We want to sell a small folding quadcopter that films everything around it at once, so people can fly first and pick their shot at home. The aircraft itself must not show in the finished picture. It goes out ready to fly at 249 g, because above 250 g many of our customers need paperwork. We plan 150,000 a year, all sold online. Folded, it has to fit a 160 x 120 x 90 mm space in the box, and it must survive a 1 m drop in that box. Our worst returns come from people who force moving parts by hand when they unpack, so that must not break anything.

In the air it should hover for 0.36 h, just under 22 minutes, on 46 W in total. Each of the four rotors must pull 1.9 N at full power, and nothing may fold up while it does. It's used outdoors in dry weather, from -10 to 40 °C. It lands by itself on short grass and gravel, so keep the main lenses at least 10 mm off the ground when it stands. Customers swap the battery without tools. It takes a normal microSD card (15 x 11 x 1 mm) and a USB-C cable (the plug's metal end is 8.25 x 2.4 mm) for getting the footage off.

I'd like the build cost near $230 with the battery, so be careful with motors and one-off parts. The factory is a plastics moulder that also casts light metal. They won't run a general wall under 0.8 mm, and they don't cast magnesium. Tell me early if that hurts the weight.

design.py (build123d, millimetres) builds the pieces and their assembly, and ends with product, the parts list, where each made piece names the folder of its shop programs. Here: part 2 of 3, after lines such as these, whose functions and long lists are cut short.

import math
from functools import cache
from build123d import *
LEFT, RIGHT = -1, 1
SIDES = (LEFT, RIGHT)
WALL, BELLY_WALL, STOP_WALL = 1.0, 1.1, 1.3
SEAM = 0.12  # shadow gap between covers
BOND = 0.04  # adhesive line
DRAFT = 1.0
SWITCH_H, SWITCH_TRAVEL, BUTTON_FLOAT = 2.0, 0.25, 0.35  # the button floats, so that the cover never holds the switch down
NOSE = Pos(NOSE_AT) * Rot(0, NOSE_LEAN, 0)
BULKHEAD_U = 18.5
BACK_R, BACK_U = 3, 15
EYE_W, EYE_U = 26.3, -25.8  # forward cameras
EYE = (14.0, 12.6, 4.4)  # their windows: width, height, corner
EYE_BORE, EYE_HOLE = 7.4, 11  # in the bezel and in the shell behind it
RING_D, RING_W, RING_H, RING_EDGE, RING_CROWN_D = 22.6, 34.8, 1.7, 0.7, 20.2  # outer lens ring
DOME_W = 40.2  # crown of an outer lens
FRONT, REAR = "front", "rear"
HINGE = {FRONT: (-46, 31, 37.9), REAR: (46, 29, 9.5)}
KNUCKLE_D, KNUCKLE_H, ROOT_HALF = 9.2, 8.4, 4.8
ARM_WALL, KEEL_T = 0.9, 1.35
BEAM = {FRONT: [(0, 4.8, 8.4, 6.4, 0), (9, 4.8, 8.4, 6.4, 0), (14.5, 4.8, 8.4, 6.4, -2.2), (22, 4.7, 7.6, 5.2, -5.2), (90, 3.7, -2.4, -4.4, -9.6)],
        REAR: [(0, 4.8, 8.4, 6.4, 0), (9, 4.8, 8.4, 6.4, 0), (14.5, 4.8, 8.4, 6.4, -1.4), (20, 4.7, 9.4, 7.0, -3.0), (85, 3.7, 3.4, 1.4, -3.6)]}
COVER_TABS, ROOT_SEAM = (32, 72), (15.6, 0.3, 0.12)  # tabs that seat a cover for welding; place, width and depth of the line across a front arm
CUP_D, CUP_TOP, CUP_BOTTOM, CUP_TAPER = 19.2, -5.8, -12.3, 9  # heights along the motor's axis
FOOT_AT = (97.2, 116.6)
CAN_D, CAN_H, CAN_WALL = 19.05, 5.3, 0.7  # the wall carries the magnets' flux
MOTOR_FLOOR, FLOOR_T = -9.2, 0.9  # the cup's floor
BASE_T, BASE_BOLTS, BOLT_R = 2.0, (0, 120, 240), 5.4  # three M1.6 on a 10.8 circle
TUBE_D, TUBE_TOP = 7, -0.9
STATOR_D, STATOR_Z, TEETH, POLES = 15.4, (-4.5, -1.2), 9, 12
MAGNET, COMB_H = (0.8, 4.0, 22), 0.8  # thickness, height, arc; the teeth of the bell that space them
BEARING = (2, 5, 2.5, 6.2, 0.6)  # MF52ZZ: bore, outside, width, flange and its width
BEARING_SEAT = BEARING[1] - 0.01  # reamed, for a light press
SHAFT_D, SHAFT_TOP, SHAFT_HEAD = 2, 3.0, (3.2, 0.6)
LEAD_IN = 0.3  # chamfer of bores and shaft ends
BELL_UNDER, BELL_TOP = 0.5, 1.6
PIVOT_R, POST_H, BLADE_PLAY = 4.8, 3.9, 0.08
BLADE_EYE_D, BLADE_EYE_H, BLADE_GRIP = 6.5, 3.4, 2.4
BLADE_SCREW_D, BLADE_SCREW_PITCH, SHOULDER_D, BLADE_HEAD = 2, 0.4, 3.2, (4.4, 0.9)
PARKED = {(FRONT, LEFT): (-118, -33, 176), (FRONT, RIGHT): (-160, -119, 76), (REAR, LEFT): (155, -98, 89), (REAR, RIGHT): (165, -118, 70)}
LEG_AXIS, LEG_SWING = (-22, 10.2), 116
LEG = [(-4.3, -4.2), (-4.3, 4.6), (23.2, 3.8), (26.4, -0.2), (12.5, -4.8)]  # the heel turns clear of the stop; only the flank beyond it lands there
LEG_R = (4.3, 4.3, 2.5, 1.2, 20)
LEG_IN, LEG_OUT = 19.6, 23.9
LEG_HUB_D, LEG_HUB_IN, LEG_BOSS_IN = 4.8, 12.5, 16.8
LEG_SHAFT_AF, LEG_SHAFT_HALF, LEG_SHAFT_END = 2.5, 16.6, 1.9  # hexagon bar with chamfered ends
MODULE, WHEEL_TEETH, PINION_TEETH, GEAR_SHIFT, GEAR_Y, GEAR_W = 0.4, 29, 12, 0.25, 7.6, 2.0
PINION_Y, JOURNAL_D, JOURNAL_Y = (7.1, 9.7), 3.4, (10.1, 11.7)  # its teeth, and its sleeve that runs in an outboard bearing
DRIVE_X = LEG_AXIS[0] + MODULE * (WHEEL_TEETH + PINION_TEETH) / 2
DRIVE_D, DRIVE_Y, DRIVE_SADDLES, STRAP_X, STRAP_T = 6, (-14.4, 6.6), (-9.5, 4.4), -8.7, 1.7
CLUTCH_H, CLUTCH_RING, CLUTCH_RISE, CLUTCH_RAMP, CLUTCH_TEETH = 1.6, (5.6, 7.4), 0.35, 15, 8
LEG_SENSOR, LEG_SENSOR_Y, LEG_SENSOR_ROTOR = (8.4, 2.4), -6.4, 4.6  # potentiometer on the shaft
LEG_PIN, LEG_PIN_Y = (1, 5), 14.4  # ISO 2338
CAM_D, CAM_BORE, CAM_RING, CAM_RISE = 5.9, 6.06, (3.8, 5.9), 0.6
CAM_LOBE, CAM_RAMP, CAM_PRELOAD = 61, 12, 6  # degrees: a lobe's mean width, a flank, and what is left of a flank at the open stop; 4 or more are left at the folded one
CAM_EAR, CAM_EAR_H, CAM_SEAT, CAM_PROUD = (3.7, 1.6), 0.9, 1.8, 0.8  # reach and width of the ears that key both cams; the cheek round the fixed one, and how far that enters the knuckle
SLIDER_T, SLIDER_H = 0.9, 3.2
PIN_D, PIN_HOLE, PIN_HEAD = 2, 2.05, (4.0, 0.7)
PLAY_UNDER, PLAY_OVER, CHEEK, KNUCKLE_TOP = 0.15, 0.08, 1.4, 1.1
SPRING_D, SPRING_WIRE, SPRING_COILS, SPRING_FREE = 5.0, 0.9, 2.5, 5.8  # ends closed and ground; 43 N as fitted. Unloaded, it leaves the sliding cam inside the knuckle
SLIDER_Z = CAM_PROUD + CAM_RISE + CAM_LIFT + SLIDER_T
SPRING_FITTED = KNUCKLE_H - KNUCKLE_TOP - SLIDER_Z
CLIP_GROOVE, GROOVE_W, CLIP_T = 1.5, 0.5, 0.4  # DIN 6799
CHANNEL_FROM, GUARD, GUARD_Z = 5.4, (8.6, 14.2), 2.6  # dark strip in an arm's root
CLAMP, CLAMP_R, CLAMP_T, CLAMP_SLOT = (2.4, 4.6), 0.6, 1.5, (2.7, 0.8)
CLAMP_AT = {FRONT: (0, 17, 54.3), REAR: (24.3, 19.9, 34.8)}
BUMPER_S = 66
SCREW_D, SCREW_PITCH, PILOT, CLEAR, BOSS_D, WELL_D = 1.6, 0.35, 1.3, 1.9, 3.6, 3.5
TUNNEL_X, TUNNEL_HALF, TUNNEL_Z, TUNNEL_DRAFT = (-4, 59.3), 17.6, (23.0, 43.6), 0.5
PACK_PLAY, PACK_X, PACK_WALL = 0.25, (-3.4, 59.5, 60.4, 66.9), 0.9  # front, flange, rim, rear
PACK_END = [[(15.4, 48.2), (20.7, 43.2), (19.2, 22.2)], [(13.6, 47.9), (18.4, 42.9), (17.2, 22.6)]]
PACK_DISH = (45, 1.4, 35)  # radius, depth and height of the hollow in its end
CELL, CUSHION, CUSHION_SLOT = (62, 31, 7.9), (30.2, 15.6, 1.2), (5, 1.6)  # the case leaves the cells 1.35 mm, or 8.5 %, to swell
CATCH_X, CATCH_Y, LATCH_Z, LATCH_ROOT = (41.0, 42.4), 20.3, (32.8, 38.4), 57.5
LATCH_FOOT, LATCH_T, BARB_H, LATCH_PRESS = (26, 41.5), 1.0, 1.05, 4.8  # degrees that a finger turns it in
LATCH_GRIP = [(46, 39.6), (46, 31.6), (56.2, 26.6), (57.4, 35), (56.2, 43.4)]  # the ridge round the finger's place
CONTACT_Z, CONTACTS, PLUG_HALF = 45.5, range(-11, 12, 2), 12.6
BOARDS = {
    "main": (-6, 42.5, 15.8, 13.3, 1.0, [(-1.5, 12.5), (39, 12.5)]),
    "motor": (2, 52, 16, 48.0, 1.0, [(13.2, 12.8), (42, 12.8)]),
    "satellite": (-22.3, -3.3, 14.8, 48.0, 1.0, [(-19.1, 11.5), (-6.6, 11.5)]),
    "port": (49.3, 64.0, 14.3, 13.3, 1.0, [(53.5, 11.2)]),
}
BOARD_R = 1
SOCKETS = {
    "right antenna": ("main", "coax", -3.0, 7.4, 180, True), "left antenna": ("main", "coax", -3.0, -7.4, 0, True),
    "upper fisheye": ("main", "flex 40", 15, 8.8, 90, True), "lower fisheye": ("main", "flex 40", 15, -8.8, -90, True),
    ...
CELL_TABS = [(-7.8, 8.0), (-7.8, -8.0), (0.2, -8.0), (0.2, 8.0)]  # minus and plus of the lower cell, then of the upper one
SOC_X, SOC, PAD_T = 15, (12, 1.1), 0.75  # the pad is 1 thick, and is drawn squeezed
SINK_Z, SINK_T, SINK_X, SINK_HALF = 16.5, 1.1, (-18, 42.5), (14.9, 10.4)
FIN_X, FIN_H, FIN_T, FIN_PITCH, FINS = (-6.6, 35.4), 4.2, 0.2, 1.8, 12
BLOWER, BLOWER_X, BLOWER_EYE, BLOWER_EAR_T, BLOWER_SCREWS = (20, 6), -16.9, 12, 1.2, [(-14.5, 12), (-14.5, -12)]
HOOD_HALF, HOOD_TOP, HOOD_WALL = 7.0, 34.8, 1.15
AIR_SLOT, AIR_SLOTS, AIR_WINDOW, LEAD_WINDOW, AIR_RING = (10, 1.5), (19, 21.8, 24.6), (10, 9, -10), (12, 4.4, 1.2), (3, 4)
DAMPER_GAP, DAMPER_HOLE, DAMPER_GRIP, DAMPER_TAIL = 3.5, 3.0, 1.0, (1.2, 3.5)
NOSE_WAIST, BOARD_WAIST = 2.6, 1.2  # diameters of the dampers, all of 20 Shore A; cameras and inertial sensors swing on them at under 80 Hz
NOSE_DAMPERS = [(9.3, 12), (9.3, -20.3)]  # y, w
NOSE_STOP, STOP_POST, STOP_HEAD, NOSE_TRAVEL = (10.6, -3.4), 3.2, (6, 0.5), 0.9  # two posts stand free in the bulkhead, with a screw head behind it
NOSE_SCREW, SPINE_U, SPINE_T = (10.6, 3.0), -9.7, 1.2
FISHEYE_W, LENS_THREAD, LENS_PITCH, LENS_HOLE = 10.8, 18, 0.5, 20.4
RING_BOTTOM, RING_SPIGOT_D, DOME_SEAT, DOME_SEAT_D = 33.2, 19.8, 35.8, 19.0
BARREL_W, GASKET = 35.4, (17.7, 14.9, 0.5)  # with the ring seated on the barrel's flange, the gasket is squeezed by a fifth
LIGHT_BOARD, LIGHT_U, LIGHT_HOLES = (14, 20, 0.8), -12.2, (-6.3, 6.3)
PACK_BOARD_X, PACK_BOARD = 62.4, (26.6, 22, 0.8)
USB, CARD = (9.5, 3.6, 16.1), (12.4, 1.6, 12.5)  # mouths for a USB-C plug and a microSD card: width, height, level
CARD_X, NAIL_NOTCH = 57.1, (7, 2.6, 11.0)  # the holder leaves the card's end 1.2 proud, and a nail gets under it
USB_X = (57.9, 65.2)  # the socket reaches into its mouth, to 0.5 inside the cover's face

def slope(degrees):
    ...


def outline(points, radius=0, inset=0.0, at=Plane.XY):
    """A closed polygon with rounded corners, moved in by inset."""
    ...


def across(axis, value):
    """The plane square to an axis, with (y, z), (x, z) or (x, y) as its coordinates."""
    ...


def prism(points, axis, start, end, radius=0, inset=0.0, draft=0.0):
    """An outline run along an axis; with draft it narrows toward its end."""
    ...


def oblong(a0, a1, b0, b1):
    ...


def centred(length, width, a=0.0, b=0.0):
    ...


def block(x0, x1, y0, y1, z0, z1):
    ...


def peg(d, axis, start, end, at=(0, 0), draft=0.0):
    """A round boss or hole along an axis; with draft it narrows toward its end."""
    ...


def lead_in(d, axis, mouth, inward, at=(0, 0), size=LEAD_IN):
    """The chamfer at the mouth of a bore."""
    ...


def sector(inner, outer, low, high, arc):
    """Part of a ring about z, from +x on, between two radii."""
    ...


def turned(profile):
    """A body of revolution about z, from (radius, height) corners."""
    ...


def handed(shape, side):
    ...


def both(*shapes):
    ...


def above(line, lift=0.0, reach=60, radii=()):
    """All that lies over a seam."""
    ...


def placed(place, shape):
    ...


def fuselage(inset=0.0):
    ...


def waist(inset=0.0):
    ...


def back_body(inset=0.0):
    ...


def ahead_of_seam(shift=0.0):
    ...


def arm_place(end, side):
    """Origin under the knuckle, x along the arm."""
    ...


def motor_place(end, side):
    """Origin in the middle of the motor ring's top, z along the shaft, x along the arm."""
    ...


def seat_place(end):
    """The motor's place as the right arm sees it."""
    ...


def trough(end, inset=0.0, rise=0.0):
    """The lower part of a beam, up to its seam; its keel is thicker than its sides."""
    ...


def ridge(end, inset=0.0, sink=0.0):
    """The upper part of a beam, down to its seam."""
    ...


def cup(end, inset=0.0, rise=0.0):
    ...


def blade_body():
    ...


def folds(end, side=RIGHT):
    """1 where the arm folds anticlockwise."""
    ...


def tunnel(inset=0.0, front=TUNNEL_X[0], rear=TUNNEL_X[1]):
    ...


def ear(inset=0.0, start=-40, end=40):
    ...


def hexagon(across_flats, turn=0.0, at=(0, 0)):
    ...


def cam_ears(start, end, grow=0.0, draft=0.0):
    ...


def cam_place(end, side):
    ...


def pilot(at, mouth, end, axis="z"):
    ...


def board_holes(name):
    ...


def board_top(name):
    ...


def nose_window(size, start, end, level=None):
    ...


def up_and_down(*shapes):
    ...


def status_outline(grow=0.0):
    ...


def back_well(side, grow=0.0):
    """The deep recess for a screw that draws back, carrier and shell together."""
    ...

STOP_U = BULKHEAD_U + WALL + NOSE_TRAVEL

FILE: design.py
def make_nose_back():
    with BuildPart() as back:
        add(back_body())
        add([ahead_of_seam(SEAM), back_body(DAMPER_GRIP)], mode=Mode.SUBTRACT)
        add([back_well(side, WALL) & back_body(0.3) for side in SIDES])
        add(both(prism(centred(4.6, 4.4, NOSE_SCREW[0] + 2.3, NOSE_SCREW[1]), "x", BACK_U, SPINE_U + SPINE_T + 0.2, 0, -0.2, 0.55) & back_body(0.3)))
        add(both(peg(STOP_POST + 0.1, "x", BACK_U - 0.5, STOP_U, NOSE_STOP, 0.6)))
        add(both(pilot(NOSE_STOP, STOP_U, STOP_U - 5.6, "x")), mode=Mode.SUBTRACT)
        add([back_well(side) for side in SIDES] + [peg(CLEAR, "x", -10, -6, (NOSE_SCREW[0] * side, NOSE_SCREW[1])) for side in SIDES], mode=Mode.SUBTRACT)
        add([*both(*(peg(DAMPER_HOLE, "x", BACK_U - 2, BACK_U + 1, at) for at in NOSE_DAMPERS)), *up_and_down(peg(LENS_HOLE, "z", 30, 37))], mode=Mode.SUBTRACT)
        add([nose_window(size, BACK_U - 2, BACK_U + 1) for size in (AIR_WINDOW, LEAD_WINDOW)], mode=Mode.SUBTRACT)
        add(up_and_down(*(prism(centred(*AIR_SLOT, 0, w), "x", BACK_U - 2, BACK_U + 1, 0.6) for w in AIR_SLOTS)), mode=Mode.SUBTRACT)
    return back.part


def make_air_ring():
    """Soft open foam round the air window; it lies on z = 0."""
    (width, height, _), (web, thick) = AIR_WINDOW, AIR_RING
    with BuildPart() as ring:
        with BuildSketch():
            RectangleRounded(height + 2 * web, width + 2 * web, 1.5 + web)
            RectangleRounded(height, width, 1.5, mode=Mode.SUBTRACT)
        extrude(amount=thick)
    return ring.part


def make_status_window():
    with BuildPart() as window:
        add(status_outline(-0.06) & waist(0.2) - waist(WALL + 0.45))
        add(prism(centred(14.6, 20, 0, 1), "x", -30, -11.5, 1) & waist(WALL + BOND) - placed(Pos(1.4, 0, 0), waist(WALL - 0.1)))
    return window.part


def make_camera_bezel():
    """Black frame of a forward camera; its front face is z = 0."""
    with BuildPart() as bezel:
        with BuildSketch():
            RectangleRounded(EYE[1] - 0.1, EYE[0] - 0.1, EYE[2] - 0.05)
        extrude(amount=-1.5 + BOND)
        with BuildSketch():
            RectangleRounded(EYE[1] - 2.1, EYE[0] - 2.1, EYE[2] - 1)
        extrude(amount=-0.5, mode=Mode.SUBTRACT)
        Hole(EYE_BORE / 2)
    return bezel.part


def make_camera_window():
    with BuildPart() as glass:
        with BuildSketch():
            RectangleRounded(EYE[1] - 2.2, EYE[0] - 2.2, EYE[2] - 1.05)
        extrude(amount=-0.5 + BOND)
    return glass.part


def make_forward_camera():
    """Its back is z = 0."""
    with BuildPart() as camera:
        Box(8, 8, 3, align=(Align.CENTER, Align.CENTER, Align.MIN))
        add(turned([(0, 3), (3.5, 3), (3.5, 7.4), (2.9, 7.4), (2.7, 7.0), (1.9, 7.0), (1.6, 6.6), (0.9, 6.6), (0, 6.9)]))
    return camera.part


CAMERA_U = EYE_U + 8.1  # the forward cameras' backs


def make_camera_carrier(drilled=True):
    """Both fisheye cameras are bonded to the flat back of one spine, so that their stitching holds."""
    back, (ear_y, ear_w) = SPINE_U + SPINE_T, NOSE_SCREW
    with BuildPart() as carrier:
        half = [(5.4, -31.2), (7.6, -20), (7.6, ear_w - 4), (ear_y + 2.2, ear_w - 2.4), (ear_y + 2.2, ear_w + 2.4), (7.6, ear_w + 4), (7.6, 20), (5.4, 31.2)]
        add(prism([*half, *((-y, w) for y, w in reversed(half))], "x", back, SPINE_U, 1.2, 0, 3))
        add(up_and_down(prism(centred(8.4, 8.4, 0, EYE_W), "x", SPINE_U + 0.3, CAMERA_U, 1.8, 0, 2.5), prism(centred(12, 1.9, 0, FISHEYE_W - 1.1), "x", back - 0.3, 2, 0.8, 0, 2)))
        add([peg(4.4, "x", SPINE_U + 0.3, LIGHT_U + LIGHT_BOARD[2], (0, w), 3) for w in LIGHT_HOLES])
        add(up_and_down(prism(centred(6, 6, 0, EYE_W), "x", back + 0.1, CAMERA_U + 1.2, 1.2, 0, 3.5), prism(centred(7, 7, 0, 16.5), "x", back + 0.1, SPINE_U - 0.1, 1.5, 0, 8)), mode=Mode.SUBTRACT)
        if drilled:
            add([*(peg(SCREW_D, "x", -14, -7, (0, w)) for w in LIGHT_HOLES), *(peg(CLEAR, "x", -11, -7, (ear_y * side, ear_w)) for side in SIDES)], mode=Mode.SUBTRACT)
    return carrier.part


def make_fisheye_camera():
    side = -2 * (SPINE_U + SPINE_T + BOND)
    with BuildPart() as camera:
        with BuildSketch(Plane.XY.offset(FISHEYE_W)):
            RectangleRounded(side, side, 1)
        extrude(amount=6)
        add(turned([(0, 16), (6.5, 16), (6.5, 26), (8.2, 29), (8.2, 31.6), (9.8, 32.4), (9.8, RING_BOTTOM), (LENS_THREAD / 2, RING_BOTTOM), (LENS_THREAD / 2, BARREL_W),
                    (7.2, BARREL_W), (6.4, 36.9), (3.6, 38.2), (0, 38.7)]))
    return camera.part


def make_lens_ring():
    # M18 x 0.5 inside
    with BuildPart() as ring:
        with BuildSketch(Plane.XZ):
            Polygon((LENS_THREAD / 2, RING_BOTTOM), (RING_SPIGOT_D / 2, RING_BOTTOM), (RING_SPIGOT_D / 2, RING_W), (RING_D / 2, RING_W), (RING_D / 2, RING_W + RING_EDGE),
                    (RING_CROWN_D / 2, RING_W + RING_H), (DOME_SEAT_D / 2, RING_W + RING_H), (DOME_SEAT_D / 2, DOME_SEAT), (LENS_THREAD / 2, DOME_SEAT), align=None)
        revolve(axis=Axis.Z)
    return ring.part


def make_lens_gasket():
    with BuildPart() as gasket:
        with BuildSketch():
            Circle(GASKET[0] / 2)
            Circle(GASKET[1] / 2, mode=Mode.SUBTRACT)
        extrude(amount=GASKET[2])
    return gasket.part


def make_outer_lens():
    r, rim = DOME_SEAT_D / 2 - BOND, RING_W + RING_H
    with BuildPart() as lens:
        with BuildSketch(Plane.XZ):
            with BuildLine():
                Polyline((r - 1.5, DOME_SEAT), (r, DOME_SEAT), (r, rim))
                TangentArc((0, DOME_W), (r, rim), tangent=(1, 0))
                Line((0, DOME_W), (0, DOME_W - 0.9))
                TangentArc((0, DOME_W - 0.9), (r - 1.5, DOME_SEAT), tangent=(1, 0))
            make_face()
        revolve(axis=Axis.Z)
    return lens.part


def make_damper(waist=NOSE_WAIST):
    """A cushion between two plates, with a head behind each and a tail to pull that through by; its middle is the origin."""
    gap, neck, (tail, length) = DAMPER_GAP / 2, DAMPER_GAP / 2 + DAMPER_GRIP, DAMPER_TAIL
    half = [(waist / 2, gap - 0.7), (2.2, gap - 0.5), (2.2, gap), (DAMPER_HOLE / 2, gap), (DAMPER_HOLE / 2, neck), (2.35, neck), (2.35, neck + 0.5), (tail / 2, neck + 1.6), (tail / 2, neck + 1.6 + length)]
    with BuildPart() as damper:
        with BuildSketch(Plane.XZ):
            Polygon(*half, (0, half[-1][1]), (0, -half[-1][1]), *((r, -z) for r, z in reversed(half)), align=None)
        revolve(axis=Axis.Z)
    return damper.part


# Arms, drawn for the right side with the knuckle's underside at the origin
def guard_notch(end):
    side = folds(end)
    return prism([(3.4, 2.9 * side), (GUARD[1], 2.9 * side), (GUARD[1], 7 * side), (3.4, 7 * side)], "z", 10, GUARD_Z, 0, -0.07, 0.6)


def root_web(end):
    """Opposite the wires' opening the root's wall and floor are thick, since its cover carries nothing there."""
    far, seam = -folds(end), BEAM[end][0][3]
    wall = prism([(4, 1.0 * far), (15, 1.0 * far), (23, 4.1 * far), (23, 6 * far), (4, 6 * far)], "z", -6, seam + 2, 0, 0, 0.6)
    floor = prism([(4, -6), (4, 2.2), (9.5, 2.2), (19, -4.2), (19, -6)], "y", -6, 6)
    return [shape & trough(end, ARM_WALL / 2, -0.05) for shape in (wall, floor)]


def foot_spot():
    return tuple((arm_place(REAR, RIGHT).inverse() * Pos(FOOT_AT)).position)[:2]


def channel_end(end):
    return (seat_place(end) * Pos(-CUP_D / 2, 0, CUP_TOP)).position.X


def under_rim(end, lift=0.0):
    return placed(seat_place(end), peg(34, "z", CUP_TOP + lift, -40))


def bolt_spots():
    return [(BOLT_R * math.cos(math.radians(a)), BOLT_R * math.sin(math.radians(a))) for a in BASE_BOLTS]


def make_arm(end=FRONT, side=RIGHT, drilled=True):
    seat, seam = seat_place(end), BEAM[end][0][3]
    with BuildPart() as arm:
        add(trough(end))
        add([ridge(end, 0, 0.3) & block(-1, CHANNEL_FROM, -6, 6, seam - 0.01, 12), cup(end),
             turned([(0, 0), (KNUCKLE_D / 2 - 0.1, 0), (KNUCKLE_D / 2, seam), (KNUCKLE_D / 2 - 0.05, KNUCKLE_H), (0, KNUCKLE_H)])])
        if end == FRONT:
            add(prism(centred(5, 3.6, BUMPER_S, 4.5 * folds(end)), "z", 1, -5.2, 1.2, 0, 3) - ridge_side(end))
        else:
            add(peg(4.0, "z", 6, -HINGE[end][2], foot_spot(), 2.5) & under_rim(end))
        add(trough(end, ARM_WALL, 1) & prism([(CHANNEL_FROM, -20), (channel_end(end) - 0.4, -20), (channel_end(end) + 0.2, 20), (CHANNEL_FROM, 20)], "y", -9, 9), mode=Mode.SUBTRACT)
        add(root_web(end))
        if end == FRONT:
            s, width, deep = ROOT_SEAM
            add(block(s - width / 2, s + width / 2, -6, 6, -9, 9) - trough(end, deep, 1), mode=Mode.SUBTRACT)
        add(placed(seat, peg(CUP_D - 2 * ARM_WALL + 8 * slope(CUP_TAPER), "z", CUP_TOP + 4, MOTOR_FLOOR, draft=CUP_TAPER)), mode=Mode.SUBTRACT)
        add(placed(seat, peg(15.6, "z", CUP_BOTTOM - 1, MOTOR_FLOOR - FLOOR_T, draft=CUP_TAPER)), mode=Mode.SUBTRACT)
        add([placed(seat, peg(d, "z", MOTOR_FLOOR - 2, MOTOR_FLOOR + 1, at)) for d, at in ((7.2, (0, 0)), *((CLEAR, at) for at in bolt_spots()))], mode=Mode.SUBTRACT)
        way = (seat * Pos(-8.6, 0, MOTOR_FLOOR + 0.9)).position
        add([prism(centred(5, 3.5, way.X, way.Y / 2), "z", 12, way.Z, 0, -0.2, 0.8), guard_notch(end)], mode=Mode.SUBTRACT)
        add([peg(CAM_BORE + 0.03, "z", -0.1, KNUCKLE_H - KNUCKLE_TOP, draft=0.5), cam_ears(-0.1, SLIDER_Z + SLIDER_H, 0.11, 0.5), peg(PIN_HOLE if drilled else 1.7, "z", 0, 10)], mode=Mode.SUBTRACT)
        add(lead_in(CAM_BORE, "z", 0, 1), mode=Mode.SUBTRACT)
    return handed(arm.part, side)


def ridge_side(end, lift=0.0):
    """All that lies over a beam's seam."""
    line = [(s, seam) for s, _, _, seam, _ in BEAM[end]]
    return above([(-30, line[0][1]), *line[2:], (130, line[-1][1])], lift, 40)


def cover_tab(end, s):
    """Reaches into the channel, against its right wall."""
    (s0, *near), (s1, *far) = BEAM[end][-2:]
    half, _, seam, _ = (a + (b - a) * (s - s0) / (s1 - s0) for a, b in zip(near, far))
    y = half - ARM_WALL - 0.25
    return prism([(y - 0.8, seam - 0.9), (y - 0.2, seam - 0.9), (y, seam - 0.5), (y, seam + 0.3), (y + 0.6, seam + 0.3), (y + 0.6, seam + 3), (y - 0.85, seam + 3)], "x", s - 1.2, s + 1.2) & ridge(end, ARM_WALL / 2, 2)


def make_arm_cover(end=FRONT, side=RIGHT):
    with BuildPart() as cover:
        add(ridge(end))
        add([ridge(end, ARM_WALL, 1), block(-1, CHANNEL_FROM + 0.1, -6, 6, 0, 12), placed(seat_place(end), peg(CUP_D + 1.4, "z", -12, 5))], mode=Mode.SUBTRACT)
        add(both(*(cover_tab(end, s) for s in COVER_TABS)))
    return handed(cover.part, side)


def make_cable_guard():
    """Lies along x, bonded between the arm and its cover; its outer face is z = 0."""
    length, height = GUARD[1] - GUARD[0], BEAM[FRONT][0][3] - GUARD_Z - 2 * BOND
    with BuildPart() as guard:
        with BuildSketch():
            RectangleRounded(length - 2 * BOND, height, 0.3)
        extrude(amount=-1.05, taper=2)
    return guard.part


def make_cable_clamp():
    """Grips a motor's three wires, so that folding its arm doesn't work their solder joints."""
    with BuildPart() as clamp:
        with BuildSketch():
            RectangleRounded(*CLAMP, CLAMP_R)
            SlotOverall(*CLAMP_SLOT, rotation=90, mode=Mode.SUBTRACT)
        extrude(amount=CLAMP_T)
    return clamp.part


def lobes(inner, outer, z, rise, ramp, width, count, turn=0.0):
    """Teeth with sloping flanks on a face at z; width is their mean angle."""
    ray = lambda r, angle: (r * math.cos(math.radians(angle)), r * math.sin(math.radians(angle)))
    fan = lambda middle, half, level: outline([ray(1, middle + half), ray(1, middle - half), ray(9, middle - half), ray(9, middle + half)], at=Plane.XY.offset(level))
    ring = peg(outer, "z", z - 1, z + 2) - peg(inner, "z", z - 1, z + 2)
    return [Solid.make_loft([fan(a, (width + ramp) / 2, z), fan(a, (width - ramp) / 2, z + rise)], ruled=True) & ring for a in (turn + 360 * k / count for k in range(count))]


def make_fixed_cam():
    """Its two lobes lie over its two ears, so it fits no wrong way; its end is the knuckle's lower bearing."""
    face = CAM_SEAT + PLAY_UNDER + CAM_PROUD
    with BuildPart() as cam:
        Cylinder(CAM_D / 2, face, align=(Align.CENTER, Align.CENTER, Align.MIN))
        add([cam_ears(0, CAM_EAR_H), *lobes(*CAM_RING, face, CAM_RISE, CAM_RAMP, CAM_LOBE, 2)])
        add([peg(PIN_HOLE, "z", -1, face + 1), lead_in(PIN_HOLE, "z", 0, 1)], mode=Mode.SUBTRACT)
    return cam.part


def make_sliding_cam():
    """The spring's seat is z = 0; two long prongs beside the spring carry the torque in the knuckle's slots."""
    with BuildPart() as cam:
        add(cam_ears(SLIDER_T - SLIDER_H, SLIDER_T))
        add(peg(SPRING_D + 0.4, "z", -SLIDER_H, 0), mode=Mode.SUBTRACT)
        Cylinder(CAM_D / 2, SLIDER_T, align=(Align.CENTER, Align.CENTER, Align.MIN))
        add(lobes(*CAM_RING, SLIDER_T, CAM_RISE, CAM_RAMP, CAM_LOBE, 2))
        add([peg(PIN_HOLE, "z", -1, 2), lead_in(PIN_HOLE, "z", SLIDER_T, -1)], mode=Mode.SUBTRACT)
    return cam.part


PIN_GRIP = CAM_SEAT + PLAY_UNDER + KNUCKLE_H + PLAY_OVER + CHEEK + 0.06
PIN_TIP = PIN_GRIP + CLIP_T + 0.9


def make_hinge_pin():
    r, (head, high), groove = PIN_D / 2, PIN_HEAD, PIN_GRIP + GROOVE_W
    with BuildPart() as pin:
        with BuildSketch(Plane.XZ):
            Polygon((0, -high), (head / 2 - 0.2, -high), (head / 2, 0.2 - high), (head / 2, 0), (r, 0), (r, PIN_GRIP), (CLIP_GROOVE / 2, PIN_GRIP), (CLIP_GROOVE / 2, groove), (r, groove),
                    (r, PIN_TIP - 0.3), (r - 0.3, PIN_TIP), (0, PIN_TIP), align=None)
        revolve(axis=Axis.Z)
    return pin.part


def make_spring():
    with BuildPart() as spring:
        with BuildSketch():
            Circle(SPRING_D / 2)
            Circle(SPRING_D / 2 - SPRING_WIRE, mode=Mode.SUBTRACT)
        extrude(amount=SPRING_FITTED)
    return spring.part


def make_clip(groove=CLIP_GROOVE, outside=4.0, thick=CLIP_T):
    """DIN 6799, open toward +x."""
    with BuildPart() as clip:
        with BuildSketch():
            Circle(outside / 2)
            Circle(groove / 2, mode=Mode.SUBTRACT)
            Rectangle(outside, 0.85 * groove, align=(Align.MIN, Align.CENTER), mode=Mode.SUBTRACT)
        extrude(amount=thick)
    return clip.part


def make_antenna():
    with BuildPart() as strip:
        Box(30, 2.6, 0.4, align=(Align.MIN, Align.CENTER, Align.MIN))
    return strip.part


# Motors: the origin is the middle of the steel ring's top
def make_motor_base(drilled=True):
    top = MOTOR_FLOOR + BASE_T
    with BuildPart() as base:
        with BuildSketch(Plane.XY.offset(MOTOR_FLOOR)):
            Circle(4.6)
            with PolarLocations(BOLT_R / 2, len(BASE_BOLTS)):
                SlotCenterToCenter(BOLT_R, 3.8)
        extrude(amount=BASE_T, taper=3)
        add(turned([(0, top - 0.5), (4.2, top - 0.5), (4.0, STATOR_Z[0]), (TUBE_D / 2 - 0.04, STATOR_Z[0]), (TUBE_D / 2 - 0.09, TUBE_TOP), (0, TUBE_TOP)]))
        add([peg(4.6, "z", MOTOR_FLOOR - 0.1, -5, draft=3), peg(4.6, "z", TUBE_TOP + 0.1, -5.1, draft=3)], mode=Mode.SUBTRACT)
        if drilled:
            add([peg(BEARING_SEAT, "z", -12, 0), *(peg(SCREW_D, "z", -12, -6, at) for at in bolt_spots())], mode=Mode.SUBTRACT)
            add([lead_in(BEARING_SEAT, "z", TUBE_TOP, -1), lead_in(BEARING_SEAT, "z", MOTOR_FLOOR, 1)], mode=Mode.SUBTRACT)
    return base.part


def make_stator_core():
    with BuildPart() as core:
        with BuildSketch(Plane.XY.offset(STATOR_Z[0])):
            Circle(STATOR_D / 2)
            Circle(STATOR_D / 2 - 0.6, mode=Mode.SUBTRACT)
            with PolarLocations(STATOR_D / 2, TEETH, 180 / TEETH):
                Rectangle(2, 1, mode=Mode.SUBTRACT)
            with PolarLocations(5.7, TEETH):
                Rectangle(3.2, 1.3)
            Circle(4.5)
            Circle(TUBE_D / 2 + 0.02, mode=Mode.SUBTRACT)
        extrude(amount=STATOR_Z[1] - STATOR_Z[0])
    return core.part


def make_stator_winding():
    low, high = STATOR_Z
    coil = prism(oblong(-1.5, 1.5, low - 0.9, high + 0.9), "x", 4.6, 6.8, 1) - block(4, 8, -0.66, 0.66, low - 0.01, high + 0.01)
    with BuildPart() as winding:
        with PolarLocations(0, TEETH):
            add(coil)
        add(turned([(4.7, low - 1.2), (5.4, low - 1.2), (5.4, low - 0.6), (4.7, low - 0.6)]))
    return winding.part


def make_bearing_ring(outer=True):
    """The flange's inner face is z = 0."""
    bore, outside, width, flange, lip = (BEARING[0] / 2, BEARING[1] / 2, BEARING[2], BEARING[3] / 2, BEARING[4])
    with BuildPart() as ring:
        with BuildSketch(Plane.XZ):
            if outer:
                Polygon((1.55, lip - width + 0.1), (2.1, lip - width + 0.1), (2.1, lip - width), (outside, lip - width), (outside, 0), (flange, 0), (flange, lip), (2.1, lip), (2.1, lip - 0.1), (1.55, lip - 0.1), align=None)
            else:
                Polygon((bore, lip - width), (1.52, lip - width), (1.52, lip), (bore, lip), align=None)
        revolve(axis=Axis.Z)
    return ring.part


def pivots():
    return [(PIVOT_R, 0), (-PIVOT_R, 0)]


def make_bell(drilled=True):
    """The magnets stand against its spigot, between the teeth of its comb. The finished rotor is balanced to G6.3 with resin inside the ring."""
    r, inner, hub, seat = CAN_D / 2, CAN_D / 2 - CAN_WALL - 0.06, TUBE_TOP + BEARING[4], SHAFT_TOP - SHAFT_HEAD[1]
    spigot, gap = (sum(STATOR_Z) + MAGNET[1]) / 2 + BOND, 360 / POLES - MAGNET[2]
    with BuildPart() as bell:
        with BuildSketch(Plane.XZ):
            Polygon((0, hub), (1.45, hub), (2.0, BELL_UNDER), (inner - 1.3, BELL_UNDER), (inner - 1.1, spigot), (inner, spigot), (inner, 0), (r, 0), (r - 0.05, 0.7), (r - 1.1, BELL_TOP),
                    (2.2, BELL_TOP), (2.1, seat), (0, seat), align=None)
        revolve(axis=Axis.Z)
        with PolarLocations(0, POLES, MAGNET[2] + 0.25):
            add(sector(inner - MAGNET[0] - 0.04, inner, spigot - COMB_H, spigot, gap - 0.5))
        add([peg(d, "z", BELL_UNDER + 0.2, tip, at, draft) for at in pivots() for d, tip, draft in ((4.8, POST_H, 2.5), (4.4, 0.1, 10))])
        window = [(5.6, 3.9), (4.6, 5.8), (0.7, 7.2), (0.7, 3.0)]
        add([prism([(x * a, y * b) for x, y in window], "z", 2, 0, 0.6, -0.1, 6) for a in SIDES for b in SIDES], mode=Mode.SUBTRACT)
        if drilled:
            add([peg(SHAFT_D - 0.02, "z", -1, 4), lead_in(SHAFT_D - 0.02, "z", seat, -1), *(peg(BLADE_SCREW_D, "z", 0, 5, at) for at in pivots())], mode=Mode.SUBTRACT)
    return bell.part


def make_flux_ring():
    with BuildPart() as ring:
        with BuildSketch():
            Circle(CAN_D / 2)
            Circle(CAN_D / 2 - CAN_WALL, mode=Mode.SUBTRACT)
        extrude(amount=-CAN_H)
    return ring.part


def make_magnet():
    thick, high, arc = MAGNET
    with BuildPart() as magnet:
        with BuildSketch(Plane.XZ):
            with Locations((CAN_D / 2 - CAN_WALL - 0.03 - thick / 2, sum(STATOR_Z) / 2)):
                Rectangle(thick, high)
        revolve(axis=Axis.Z, revolution_arc=arc)
    return magnet.part


SHAFT_GROOVE = MOTOR_FLOOR - BEARING[4] - 0.05
SHAFT_END = SHAFT_GROOVE - GROOVE_W - 0.75


def make_motor_shaft():
    """Pressed into the bell up to its head, which sets the rotor's end float."""
    r, low, (head, high) = SHAFT_D / 2, SHAFT_GROOVE - GROOVE_W, SHAFT_HEAD
    with BuildPart() as shaft:
        with BuildSketch(Plane.XZ):
            Polygon((0, SHAFT_END), (r - LEAD_IN, SHAFT_END), (r, SHAFT_END + LEAD_IN), (r, low), (CLIP_GROOVE / 2, low), (CLIP_GROOVE / 2, SHAFT_GROOVE), (r, SHAFT_GROOVE),
                    (r, SHAFT_TOP - high), (head / 2, SHAFT_TOP - high), (head / 2, SHAFT_TOP - 0.2), (head / 2 - 0.2, SHAFT_TOP), (0, SHAFT_TOP), align=None)
        revolve(axis=Axis.Z)
    return shaft.part


def blade_eye():
    return turned([(0, 0), (BLADE_EYE_D / 2 - 0.05, 0), (BLADE_EYE_D / 2, 1.6), (BLADE_EYE_D / 2 - 0.05, BLADE_EYE_H - 0.3), (BLADE_EYE_D / 2 - 0.3, BLADE_EYE_H), (0, BLADE_EYE_H)])


def make_blade(spin=1):
    """Along +x from its pivot; the leading edge of the anticlockwise one is toward +y."""
    with BuildPart() as blade:
        add([blade_body(), blade_eye()])
        with Locations((0, 0, BLADE_EYE_H)):
            CounterBoreHole((SHOULDER_D + 0.12) / 2, BLADE_HEAD[0] / 2 + 0.12, BLADE_EYE_H - BLADE_GRIP)
    return handed(blade.part, spin)


SHOULDER_H, BLADE_THREAD, BLADE_KEY = BLADE_GRIP + 2 * BLADE_PLAY, 3.0, (1.5, 1.4)


def make_blade_screw():
    """M2 shoulder screw, tightened to 0.1 N m; the shoulder's seat is z = 0."""
    (head, high), r = BLADE_HEAD, BLADE_SCREW_D / 2
    with BuildPart() as screw:
        with BuildSketch(Plane.XZ):
            Polygon((0, -BLADE_THREAD), (r - 0.2, -BLADE_THREAD), (r, 0.2 - BLADE_THREAD), (r, 0), (SHOULDER_D / 2, 0), (SHOULDER_D / 2, SHOULDER_H), (head / 2, SHOULDER_H),
                    (head / 2, SHOULDER_H + high - 0.2), (head / 2 - 0.2, SHOULDER_H + high), (0, SHOULDER_H + high), align=None)
        revolve(axis=Axis.Z)
        with BuildSketch(Plane.XY.offset(SHOULDER_H + high)):
            RegularPolygon(BLADE_KEY[0] / 2, 6, major_radius=False)
        extrude(amount=-BLADE_KEY[1], mode=Mode.SUBTRACT)
    return screw.part


# Landing legs: the origin is on their axis, in the middle of the aircraft
def make_leg(side=RIGHT, drilled=True):
    with BuildPart() as leg:
        add(prism(LEG, "y", LEG_IN, LEG_OUT, LEG_R, 0, 2))
        fillet(faces().sort_by(Axis.Y)[-1].edges(), 0.9)
        add(prism(LEG, "y", LEG_IN - 0.1, LEG_OUT - 1.1, LEG_R, 1.0, 2), mode=Mode.SUBTRACT)
        add([peg(LEG_HUB_D + 0.1, "y", LEG_OUT - 0.8, LEG_HUB_IN, draft=0.55), prism(oblong(1.8, 23.5, -0.5, 0.5), "y", LEG_OUT - 0.8, LEG_IN + 0.6, draft=1)])
        add(prism(hexagon(LEG_SHAFT_AF + 0.02), "y", LEG_HUB_IN, LEG_SHAFT_HALF + 0.5, draft=0.55), mode=Mode.SUBTRACT)
        add([peg(2.4, "y", LEG_SHAFT_HALF + 0.4, LEG_OUT - 1.6, draft=0.55), lead_in(LEG_SHAFT_AF + 0.1, "y", LEG_HUB_IN, 1)], mode=Mode.SUBTRACT)
        if drilled:
            add(peg(LEG_PIN[0] + 0.2, "z", -3, 3, (0, LEG_PIN_Y)), mode=Mode.SUBTRACT)
    return handed(leg.part, side)


LEG_CLIP = (1.9, 4.5, 0.5)
CLUTCH_BACK = GEAR_Y + GEAR_W + CLUTCH_RISE + 0.01 + CLUTCH_H  # where the hub bears on its clip

LEG_GROOVES = (CLUTCH_BACK, GEAR_Y - SPRING_FITTED - LEG_CLIP[2] - 0.05)


def make_leg_shaft():
    with BuildPart() as shaft:
        add(prism(hexagon(LEG_SHAFT_AF, 30), "y", -LEG_SHAFT_HALF, LEG_SHAFT_HALF))
        add([peg(4, "y", y, y + LEG_CLIP[2] + 0.05) - peg(LEG_CLIP[0], "y", y - 1, y + 1) for y in LEG_GROOVES], mode=Mode.SUBTRACT)
        add(both(peg(LEG_PIN[0] - 0.01, "x", -2, 2, (LEG_PIN_Y, 0))), mode=Mode.SUBTRACT)
        add(both(peg(4, "y", LEG_SHAFT_HALF - 0.6, LEG_SHAFT_HALF) - peg(LEG_SHAFT_END + 1.2, "y", LEG_SHAFT_HALF - 0.6, LEG_SHAFT_HALF, draft=45)), mode=Mode.SUBTRACT)
    return shaft.part


def make_leg_pin():
    with BuildPart() as pin:
        Cylinder(LEG_PIN[0] / 2, LEG_PIN[1], align=(Align.CENTER, Align.CENTER, Align.MIN))
        chamfer(edges().filter_by(GeomType.CIRCLE), 0.1)
    return pin.part


def gear_outline(teeth, shift):
    """Involute teeth, 20 degrees, with a tooth on +x."""
    pitch = MODULE * teeth / 2
    base, root, tip = pitch * math.cos(math.radians(20)), pitch - (1.25 - shift) * MODULE, pitch + (1 + shift) * MODULE
    involute = lambda r: math.tan(a := math.acos(min(base / r, 1))) - a
    half = lambda r: (math.pi / 2 + 2 * shift * slope(20)) / teeth - 0.03 / pitch + involute(pitch) - involute(r)
    edges, middle = [], (base + tip) / 2
    for k in range(teeth):
        at = lambda r, way, k=k: Vector(r * math.cos(2 * math.pi * k / teeth + way * half(r)), r * math.sin(2 * math.pi * k / teeth + way * half(r)))
        edges += [Edge.make_line(at(root, -1), at(base, -1)), Edge.make_three_point_arc(at(base, -1), at(middle, -1), at(tip, -1)), Edge.make_line(at(tip, -1), at(tip, 1)),
                  Edge.make_three_point_arc(at(tip, 1), at(middle, 1), at(base, 1)), Edge.make_line(at(base, 1), at(root, 1)), Edge.make_line(at(root, 1), at(root, -1, k + 1))]
    return Face(Wire(edges))


def make_leg_wheel():
    """Turns and slides freely on the shaft, and drives the hub through the teeth on its face. Packed with PTFE grease, they slip at 0.10 to 0.15 N m;
    the gearmotor bears 0.21 at the legs, and standing the aircraft up takes 0.068 for a moment."""
    with BuildPart() as wheel:
        extrude(gear_outline(WHEEL_TEETH, -GEAR_SHIFT), GEAR_W, dir=(0, 0, 1))
        add([peg(3, "z", 0, GEAR_W), lead_in(3, "z", GEAR_W, -1)], mode=Mode.SUBTRACT)
        add(lobes(*CLUTCH_RING, GEAR_W, CLUTCH_RISE, CLUTCH_RAMP, 180 / CLUTCH_TEETH, CLUTCH_TEETH))
    return wheel.part


def make_clutch_hub():
    """Stands still on the hexagon, so that nothing slides where the torque is carried at a small radius."""
    with BuildPart() as hub:
        Cylinder(CLUTCH_RING[1] / 2, CLUTCH_H, align=(Align.CENTER, Align.CENTER, Align.MIN))
        with BuildSketch():
            RegularPolygon(LEG_SHAFT_AF / 2 + 0.03, 6, major_radius=False)
        extrude(amount=CLUTCH_H, mode=Mode.SUBTRACT)
        add(lead_in(LEG_SHAFT_AF + 0.1, "z", CLUTCH_H, -1), mode=Mode.SUBTRACT)
        add(lobes(*CLUTCH_RING, CLUTCH_H, CLUTCH_RISE, CLUTCH_RAMP, 180 / CLUTCH_TEETH, CLUTCH_TEETH, 180 / CLUTCH_TEETH))
    return hub.part


def d_flat(d, start, end):
    return peg(d, "z", start, end) - block(d / 2 - 0.4, 3, -3, 3, start - 1, end + 1)


def make_leg_pinion():
    with BuildPart() as pinion:
        extrude(gear_outline(PINION_TEETH, GEAR_SHIFT), PINION_Y[1] - PINION_Y[0], dir=(0, 0, 1))
        Cylinder(JOURNAL_D / 2, JOURNAL_Y[1] - PINION_Y[0], align=(Align.CENTER, Align.CENTER, Align.MIN))
        add([d_flat(2.06, -1, 6), lead_in(2.06, "z", 0, 1)], mode=Mode.SUBTRACT)
    return pinion.part


def make_gearmotor():
    """Its face is z = 0."""
    with BuildPart() as motor:
        add(turned([(0, DRIVE_Y[0] - DRIVE_Y[1]), (DRIVE_D / 2, DRIVE_Y[0] - DRIVE_Y[1]), (DRIVE_D / 2, 0), (1.02, 0), (1.02, -3), (0, -3)]))
    return motor.part


def make_gearmotor_shaft():
    with BuildPart() as shaft:
        add([peg(2, "z", -3, 0.5), d_flat(2, 0.5, 4.5)])
    return shaft.part


def journal_bore():
    return peg(JOURNAL_D + 0.12, "y", PINION_Y[1], JOURNAL_Y[1] + 1, (DRIVE_X, LEG_AXIS[1]))


def make_drive_strap():
    """Holds the gearmotor in its saddles, and is the cap of the pinion's outboard bearing."""
    z, front, rear, end = LEG_AXIS[1], DRIVE_X - 3.0, STRAP_X + 2.0, JOURNAL_Y[1] + 0.1
    top, plan = z + DRIVE_D / 2, [(front, DRIVE_SADDLES[0] - 2.4), (rear, DRIVE_SADDLES[0] - 2.4), (rear, end), (front, end), (front, JOURNAL_Y[0] - 0.1), (front + 1, JOURNAL_Y[0] - 0.1), (front + 1, DRIVE_Y[1]), (front, DRIVE_Y[1])]
    with BuildPart() as strap:
        add(prism(plan, "z", top, top + STRAP_T, (1.5, 1.5, 1.5, 0.3, 0.3, 0.3, 0.3, 0.3), 0, 2))
        add([prism(centred(DRIVE_D - 0.6, 1.0, DRIVE_X, y), "z", top + 0.2, top - 2, 0, 0, 1) for y in (DRIVE_SADDLES[0] + 3, DRIVE_SADDLES[1] - 3)])
        add(prism(oblong(DRIVE_X - 2.8, DRIVE_X + 2.8, *JOURNAL_Y), "z", top + 0.2, z + 0.1, 0, 0, 1))
        add([peg(DRIVE_D, "y", DRIVE_Y[0], DRIVE_Y[1], (DRIVE_X, z - 0.02)), peg(DRIVE_D + 0.6, "y", DRIVE_Y[1], JOURNAL_Y[0] - 0.15, (DRIVE_X, z)), journal_bore()], mode=Mode.SUBTRACT)
        add([peg(CLEAR, "z", top - 1, top + 3, (STRAP_X, y)) for y in DRIVE_SADDLES], mode=Mode.SUBTRACT)
    return strap.part


def make_leg_sensor():
    side, thick = LEG_SENSOR
    with BuildPart() as case:
        with BuildSketch():
            RectangleRounded(side, side, 0.8)
            Circle(LEG_SENSOR_ROTOR / 2 + 0.03, mode=Mode.SUBTRACT)
        extrude(amount=thick)
    return case.part


def make_leg_sensor_rotor():
    with BuildPart() as rotor:
        with BuildSketch():
            Circle(LEG_SENSOR_ROTOR / 2)
            RegularPolygon((LEG_SHAFT_AF - 0.03) / 2, 6, major_radius=False, mode=Mode.SUBTRACT)
        extrude(amount=LEG_SENSOR[1])
    return rotor.part


def make_belly_pad():
    with BuildPart() as pad:
        Cylinder(2.5, 1, align=(Align.CENTER, Align.CENTER, Align.MAX))
    return pad.part


# Battery pack
def pack_end_body(inset=0.0, past=0.0):
    sections = [outline([*half, *((-y, z) for y, z in reversed(half))], 2.6, inset, across("x", x)) for half, x in zip(PACK_END, (PACK_X[2] - past, PACK_X[3] - inset))]
    body = Solid.make_loft(sections, ruled=True)
    radius, depth, level = PACK_DISH
    return body.fillet(2 - inset, body.faces().sort_by(Axis.X)[-1].edges()) - peg(2 * (radius + inset), "y", -30, 30, (PACK_X[3] + radius - depth, level))


def socket_room(grow=0.0):
    return block(52.4, PACK_BOARD_X, -PLUG_HALF - grow, PLUG_HALF + grow, CONTACT_Z - 1.4 - grow, CONTACT_Z + 1.4 + grow)


def make_battery_case():
    # Lies inside the tunnel
    front, flange, rim, _ = PACK_X
    half = PACK_END[0]
    with BuildPart() as case:
        add(tunnel(PACK_PLAY, front, flange + 0.2))
        add(prism([*half, *((-y, z) for y, z in reversed(half))], "x", rim, flange, 2.6, 0, 2))
        add([tunnel(PACK_PLAY + PACK_WALL, front + PACK_WALL, rim + 1), prism(centred(2 * PLUG_HALF + 0.4, 5.3, 0, CONTACT_Z + 1.05), "x", flange - 1, rim + 1)], mode=Mode.SUBTRACT)
    return case.part


def pack_end_ribs():
    """Of the right side: a seat for the board, a stop for the cells beside it, and two tongues that centre the end in the case for welding."""
    root, edge, inside = PACK_X[3] - 0.8, PACK_BOARD[0] / 2, TUNNEL_HALF - PACK_PLAY - PACK_WALL
    ribs = [prism(centred(2.2, 14, edge, 32.5), "x", root, PACK_BOARD_X + PACK_BOARD[2], 0, 0, 0.6), prism(centred(1.2, 14, edge + 0.75, 32.5), "x", root, PACK_X[2], 0, 0, 0.6)]
    ribs += [prism(centred(1.2, 3, inside - 0.6, z), "x", root, PACK_X[2] - 0.7, 0, 0, 0.6) for z in (28, 38.5)]
    return [rib & pack_end_body(WALL / 2, 2) for rib in ribs]


def make_battery_end():
    with BuildPart() as end:
        add(pack_end_body())
        add(pack_end_body(WALL, 0.2), mode=Mode.SUBTRACT)
        add(both(*pack_end_ribs()))
    return end.part


def latch_outline(start, end):
    return ear(0.2, start, end) & block(30, PACK_X[1], 0, 40, 0, 70)


def make_battery_latch(side=RIGHT):
    """Pressed in, its barb clears the rib inside the flank."""
    tongue, barb, foot = CATCH_Y - 0.2, CATCH_X[0] - 0.2, TUNNEL_HALF - PACK_PLAY + 0.01
    with BuildPart() as latch:
        add(latch_outline(15, 30) & fuselage() - fuselage(LATCH_T))
        add((prism(LATCH_GRIP, "y", 15, 30, 3.5) - prism(LATCH_GRIP, "y", 15, 30, 3.5, 1.1)) & block(50, 60, 0, 40, 0, 70) & fuselage(-0.3) - fuselage(0.5))
        add(latch_outline(tongue - 1.1, 30) & block(30, 45.2, 0, 40, *LATCH_Z) & fuselage(0.5))
        add(prism([(barb - 2.6, tongue - 1.1), (44.5, tongue - 1.1), (44.5, tongue), (barb, tongue), (barb, tongue + BARB_H), (barb - 0.5, tongue + BARB_H), (barb - 2.6, tongue - 0.3)], "z", LATCH_Z[0] + 0.2, LATCH_Z[1] - 0.2))
        add(prism([(LATCH_ROOT + 0.1, foot), (PACK_X[1] - 0.01, foot), (PACK_X[1] - 0.01, 23), (LATCH_ROOT - 0.2, 23)], "z", *LATCH_FOOT) & fuselage(0.5))
    return handed(latch.part, side)


def make_cell():
    with BuildPart() as cell:
        Box(*CELL, align=(Align.MIN, Align.CENTER, Align.MIN))
        fillet(edges().filter_by(Axis.X), 1.2)
    return cell.part


def make_cell_cushion():
    """Lies between the cells and their stops, and keeps the four tabs apart."""
    width, height, thick = CUSHION
    with BuildPart() as cushion:
        with BuildSketch():
            RectangleRounded(height, width, 1)
            with GridLocations(CELL[2], 2 * CELL_TABS[0][1], 2, 2):
                SlotOverall(*CUSHION_SLOT, rotation=90, mode=Mode.SUBTRACT)
        extrude(amount=thick)
    return cushion.part


def blades_of_contact(start, end, grow=0.0):
    return [block(start, end, y - 0.2 - grow, y + 0.2 + grow, CONTACT_Z - 0.8 - grow, CONTACT_Z + 0.8 + grow) for y in CONTACTS]


def make_battery_socket():
    with BuildPart() as socket:
        add(socket_room())
        add(blades_of_contact(50, 57.5), mode=Mode.SUBTRACT)
    return socket.part


def make_battery_plug():
    with BuildPart() as plug:
        add([block(47.5, 52, -PLUG_HALF, PLUG_HALF, CONTACT_Z - 1.4, BOARDS["motor"][3]), *blades_of_contact(51, 56.5)])
    return plug.part


# Boards, bare, with the underside at z = 0
def board(x0, x1, half, thick, holes, d):
    with BuildPart() as plate:
        with BuildSketch():
            with Locations(((x0 + x1) / 2, 0)):
                RectangleRounded(x1 - x0, 2 * half, BOARD_R)
            for at in holes:
                with Locations(at):
                    Circle(d / 2, mode=Mode.SUBTRACT)
        extrude(amount=thick)
    return plate.part


def make_board(name="main"):
    x0, x1, half, _, thick, _ = BOARDS[name]
    return board(x0, x1, half, thick, board_holes(name), DAMPER_HOLE if name == "satellite" else CLEAR)


def make_light_board():
    width, length, thick = LIGHT_BOARD
    middle = sum(LIGHT_HOLES) / 2
    return board(middle - length / 2, middle + length / 2, width / 2, thick, [(w, 0) for w in LIGHT_HOLES], CLEAR)


def make_pack_board():
    width, height, thick = PACK_BOARD
    return board(-height / 2, height / 2, width / 2, thick, [], CLEAR)


def make_heat_sink(drilled=True):
    # The plate under fins and blower, between the main board and the tunnel
    (x0, x1), (broad, narrow), top = SINK_X, SINK_HALF, SINK_Z + SINK_T
    side = [(x0, broad), (2, broad), (5, narrow), (33, narrow), (36, broad), (x1, broad)]
    with BuildPart() as sink:
        add(prism([*side, *((x, -y) for x, y in reversed(side))], "z", SINK_Z, top, 1.2, 0, 3))
        add([prism(centred(SOC[0], SOC[0], SOC_X), "z", SINK_Z + 0.2, board_top("main") + SOC[1] + PAD_T, 1.5, 0, 5)])
        add([peg(4.3, "z", SINK_Z + 0.2, board_top("main"), at, 3) for at in board_holes("main")] + [peg(4.2, "z", SINK_Z + 0.2, SINK_Z - 1.2, at, 3) for at in BLOWER_SCREWS])
        if drilled:
            add([*(peg(CLEAR, "z", 13, 19, at) for at in board_holes("main")), *(peg(SCREW_D, "z", 13, 19, at) for at in BLOWER_SCREWS)], mode=Mode.SUBTRACT)
    return sink.part


def make_cooling_fins():
    """Folded strip, bonded to the plate with thermal epoxy; the channels run along y."""
    length = FIN_X[1] - FIN_X[0]
    with BuildPart() as fins:
        add([block(k * FIN_PITCH - FIN_T / 2, k * FIN_PITCH + FIN_T / 2, 0, length, 0, FIN_H) for k in range(FINS)])
        add([block(k * FIN_PITCH, (k + 1) * FIN_PITCH, 0, length, *((FIN_H - FIN_T, FIN_H) if k % 2 else (0, FIN_T))) for k in range(FINS - 1)])
    return fins.part


HOOD_Z = SINK_Z + SINK_T + BLOWER[1] + BOND


def hood_body(inset=0.0):
    rear = BLOWER_X + BLOWER_EYE / 2 + 1.6
    side = prism([(-34, 15), (-34, HOOD_TOP), (-22, HOOD_TOP), (rear - 0.2, HOOD_Z + 3.5), (rear + 0.2, 15)], "y", -10, 10, (0, 0, 4, 2, 0), inset)
    return side & prism(centred(80, 2 * HOOD_HALF), "z", HOOD_Z - 1, 40, 0, inset, DRAFT)


def make_air_hood():
    """Leads the air from the bulkhead's window to the blower's eye; its flap covers the fins up to the tunnel's floor."""
    with BuildPart() as hood:
        add([hood_body(), prism(oblong(BLOWER_X + 3, TUNNEL_X[0], -BLOWER[0] / 2, BLOWER[0] / 2), "z", HOOD_Z, HOOD_Z + HOOD_WALL, 1)])
        add([hood_body(HOOD_WALL), block(-40, 0, -20, 20, 0, HOOD_Z), placed(NOSE, block(0, BULKHEAD_U + WALL + 0.15, -20, 20, -40, 10))], mode=Mode.SUBTRACT)
    return hood.part


def make_blower():
    """Draws from above and blows toward +x."""
    (size, high), ears = BLOWER, [(x - BLOWER_X, y) for x, y in BLOWER_SCREWS]
    with BuildPart() as blower:
        with BuildSketch():
            Circle(size / 2)
            Rectangle(size / 2, size, align=(Align.MIN, Align.CENTER))
        extrude(amount=high)
        with BuildSketch():
            add(SlotCenterPoint((ears[0][0], 0), ears[0], 4, mode=Mode.PRIVATE))
            with Locations(ears):
                Circle(CLEAR / 2, mode=Mode.SUBTRACT)
        extrude(amount=BLOWER_EAR_T)
        add([peg(size - 1.4, "z", 0.6, high - 0.6), block(0, size, -9.2, 9.2, 0.6, FIN_H), peg(BLOWER_EYE, "z", 1, high + 1)], mode=Mode.SUBTRACT)
        add([peg(6.5, "z", 0.3, high - 1.4), *(placed(Rot(0, 0, 360 * k / 13), block(3, 8, 0.8, 1.2, 0.9, high - 1.6)) for k in range(13))])
    return blower.part


def make_slab(length=1.0, width=1.0, height=1.0):
    with BuildPart() as slab:
        Box(length, width, height, align=(Align.CENTER, Align.CENTER, Align.MIN))
    return slab.part


def make_power_switch():
    with BuildPart() as switch:
        Box(3, 2.6, SWITCH_H - SWITCH_TRAVEL, align=(Align.CENTER, Align.CENTER, Align.MIN))
        add([peg(2.04, "z", 0.7 - SWITCH_TRAVEL, 0.9), peg(1.54, "z", 0.8, SWITCH_H)], mode=Mode.SUBTRACT)
    return switch.part


def make_switch_plunger():
    with BuildPart() as plunger:
        add(turned([(0, 0.7), (1, 0.7), (1, 0.9), (0.75, 0.9), (0.75, SWITCH_H), (0, SWITCH_H)]))
    return plunger.part


def make_down_camera():
    with BuildPart() as camera:
        Box(6.8, 6.8, 2.4, align=(Align.CENTER, Align.CENTER, Align.MIN))
        add(turned([(0, 0.1), (2.1, 0.1), (2.1, -1.8), (1.3, -1.8), (1.0, -1.5), (0, -1.5)]))
    return camera.part


def make_range_sensor():
    with BuildPart() as sensor:
        Box(7.6, 13.6, 2.6, align=(Align.CENTER, Align.CENTER, Align.MIN))
        with BuildSketch():
            RectangleRounded(5.2, 11.2, 1.1)
        extrude(amount=-1.1)
    return sensor.part


def make_usb_socket():
    """Stands on the port board, open aft."""
    (front, rear), z = USB_X, USB[2]
    with BuildPart() as socket:
        add(prism(centred(8.94, 3.16, 0, z), "x", front, rear, 1.5))
        add(prism(centred(8.34, 2.56, 0, z), "x", front + 0.6, rear + 1, 1.2), mode=Mode.SUBTRACT)
        add([block(front + 0.3, rear - 1, -3.35, 3.35, z - 0.35, z + 0.35), block(front, front + 5.8, -2.8, 2.8, board_top("port"), z - 1.4)])
    return socket.part


def make_card_holder():
    """Hangs under the port board, open aft."""
    front, rear, z = CARD_X - 7.2, CARD_X + 6.9, CARD[2]
    with BuildPart() as holder:
        add(block(front, rear, -7, 7, z - 0.8, BOARDS["port"][3]))
        add(block(front + 0.3, rear + 1, -5.6, 5.6, z - 0.55, z + 0.55), mode=Mode.SUBTRACT)
    return holder.part


def make_screw(length=6, tapping=True, collar=None):
    """Pan head, cross recess; the face under the head is z = 0."""
    r, head, point = SCREW_D / 2, 1.5 if tapping else 1.6, (0.15, 1.28) if tapping else (0.6, 0.2)
    with BuildPart() as screw:
        with BuildSketch(Plane.XZ):
            Polygon((0, -length), (point[0], -length), (r, point[1] - length), (r, 0), (head, 0), (head, 0.7), (1.03, 1.3), (0, 1.3), align=None)
        revolve(axis=Axis.Z)
        if collar:
            Cylinder(collar[0] / 2, collar[1], align=(Align.CENTER, Align.CENTER, Align.MIN))
        with BuildSketch(Plane.XY.offset(1.3)):
            Rectangle(1.6, 0.35)
            Rectangle(0.35, 1.6)
        extrude(amount=-0.6, mode=Mode.SUBTRACT)
    return screw.part


# Places
ARMS = [(end, side) for end in (FRONT, REAR) for side in SIDES]
FLIP = Rot(180, 0, 0)
ALONG_Y, FORWARD = Rot(-90, 0, 0), Rot(0, -90, 0)
HEADS = (NOSE, NOSE * FLIP)
LEGS = Pos(LEG_AXIS[0], 0, LEG_AXIS[1])
DRIVE = Pos(DRIVE_X, DRIVE_Y[1], LEG_AXIS[1]) * ALONG_Y * Rot(0, 0, 180 / PINION_TEETH)
GEAR, SENSOR = (LEGS * Pos(0, y, 0) * ALONG_Y for y in (GEAR_Y, LEG_SENSOR_Y))
PATCH, PATCH_X, PACK_BOARD_Z = (15, 15, 4), -12.8, 35.9
CELLS = Pos(PACK_X[0] + PACK_WALL + BOND, 0, TUNNEL_Z[0] + PACK_PLAY + PACK_WALL + (TUNNEL_X[1] - PACK_X[0] - PACK_WALL) * slope(TUNNEL_DRAFT)) * Rot(0, TUNNEL_DRAFT, 0)  # on the case's floor
ANTENNA_S = 40


def hub_place(end, side):
    seat = Plane(motor_place(end, side))
    return Location(Plane(seat.origin, x_dir=Vector(0, 1, 0).cross(seat.z_dir), z_dir=seat.z_dir)) * Rot(0, 0, PARKED[end, side][0])


def pivot_place(end, side, k):
    hub, *blades = PARKED[end, side]
    return hub_place(end, side) * Pos(*pivots()[k], POST_H) * Rot(0, 0, blades[k] - hub)


def pin_clip_place(end, side):
    return Pos(cam_place(end, side).position) * Pos(0, 0, PIN_GRIP) * Rot(0, 0, -90 * side)


def bearing_places(end, side):
    return [motor_place(end, side) * Pos(0, 0, TUBE_TOP), motor_place(end, side) * Pos(0, 0, MOTOR_FLOOR) * FLIP]


def guard_place(end, side):
    way = folds(end, side)
    return arm_place(end, side) * Pos(sum(GUARD) / 2, way * (ROOT_HALF - 0.15), (BEAM[end][0][3] + GUARD_Z) / 2) * Rot(-90 * way, 0, 0)


def clamp_place(end, side):
    x, y, z = CLAMP_AT[end]
    return Location(Plane((x, y * side, z), x_dir=(0, 1, 0), z_dir=(1, 0, 0) if end == FRONT else (0, 0, 1))) * Pos(0, 0, -CLAMP_T / 2)


def channel_floor(end, s):
    (s0, *_, z0), (s1, *_, z1) = BEAM[end][-2:]
    return z0 + KEEL_T + (z1 - z0) * (s - s0) / (s1 - s0)


def antenna_place(side):
    fall = math.degrees(math.atan(channel_floor(FRONT, 0) - channel_floor(FRONT, 1)))
    return arm_place(FRONT, side) * Pos(ANTENNA_S, 0, channel_floor(FRONT, ANTENNA_S) + BOND) * Rot(0, fall, 0)


def spot(place, x=0.0, y=0.0, z=0.0):
    return [round(v, 3) for v in (place * Pos(x, y, z)).position]


def way(place, x=0.0, y=0.0, z=1.0):
    return [round(v, 4) for v in (place * Pos(x, y, z)).position - place.position]


BEND, PHASE_D, COAX_D = 3.4, 0.8, 0.8
EDGE_LANE = 16.9  # between the main board and the belly cover
STACK = (4.05, 4.95, 5.85, 3.15)  # heights of the three phases and of the antenna's lead in an arm's root


def lead(d, finish, corners, body="airframe", carried=99):
    """A cable along a polygon whose corners are bent at BEND diameters; the first corners are carried by the body, the others by the airframe."""
    corners = [Vector(corner) for corner in corners]
    ways = [(b - a).normalized() for a, b in zip(corners, corners[1:])]
    points = [(0, corners[0], ways[0])]
    for k, (corner, a, b) in enumerate(zip(corners[1:], ways, ways[1:]), 1):
        run = BEND * d * slope(a.get_angle(b) / 2)
        points += [(k, corner - a * run, a), (k, corner + b * run, b)]
    points.append((len(ways), corners[-1], ways[-1]))
    return {"d": d, "finish": finish, "through": [[body if k < carried else "airframe", [round(v, 2) for v in at], [round(v, 3) for v in along]] for k, at, along in points]}


def twin(d, corners, *apart):
    """The supply and the return of a flat lead, and how far apart they lie at each corner; the last distance holds to the end."""
    return [lead(d, finish, [Vector(corner) + Vector(apart[min(n, len(apart) - 1)]) * k for n, corner in enumerate(corners)]) for finish, k in (("#b3261c rubber", 0.5), ("black rubber", -0.5))]


def sided(side, *corners):
    return [(x, y * side, z) for x, y, z in corners]


def in_nose(*corners):
    return [spot(NOSE, *corner) for corner in corners]


def mouth(name):
    """Where a lead meets its socket: the top of a pressed-on plug, or the open face of a wire housing."""
    on, kind, x, y, toward, under = SOCKETS[name]
    out, high = {"flex 16": (0, 0.9), "flex 40": (0, 0.9), "coax": (0, 1.4), "power": (2.2, 0.9)}.get(kind, (1.7, 0.9))
    x, y = x + out * math.cos(math.radians(toward)), y + out * math.sin(math.radians(toward))
    return spot(NOSE, LIGHT_U - high, y, x) if on == "light" else (x, y, BOARDS[on][3] - high if under else board_top(on) + high)
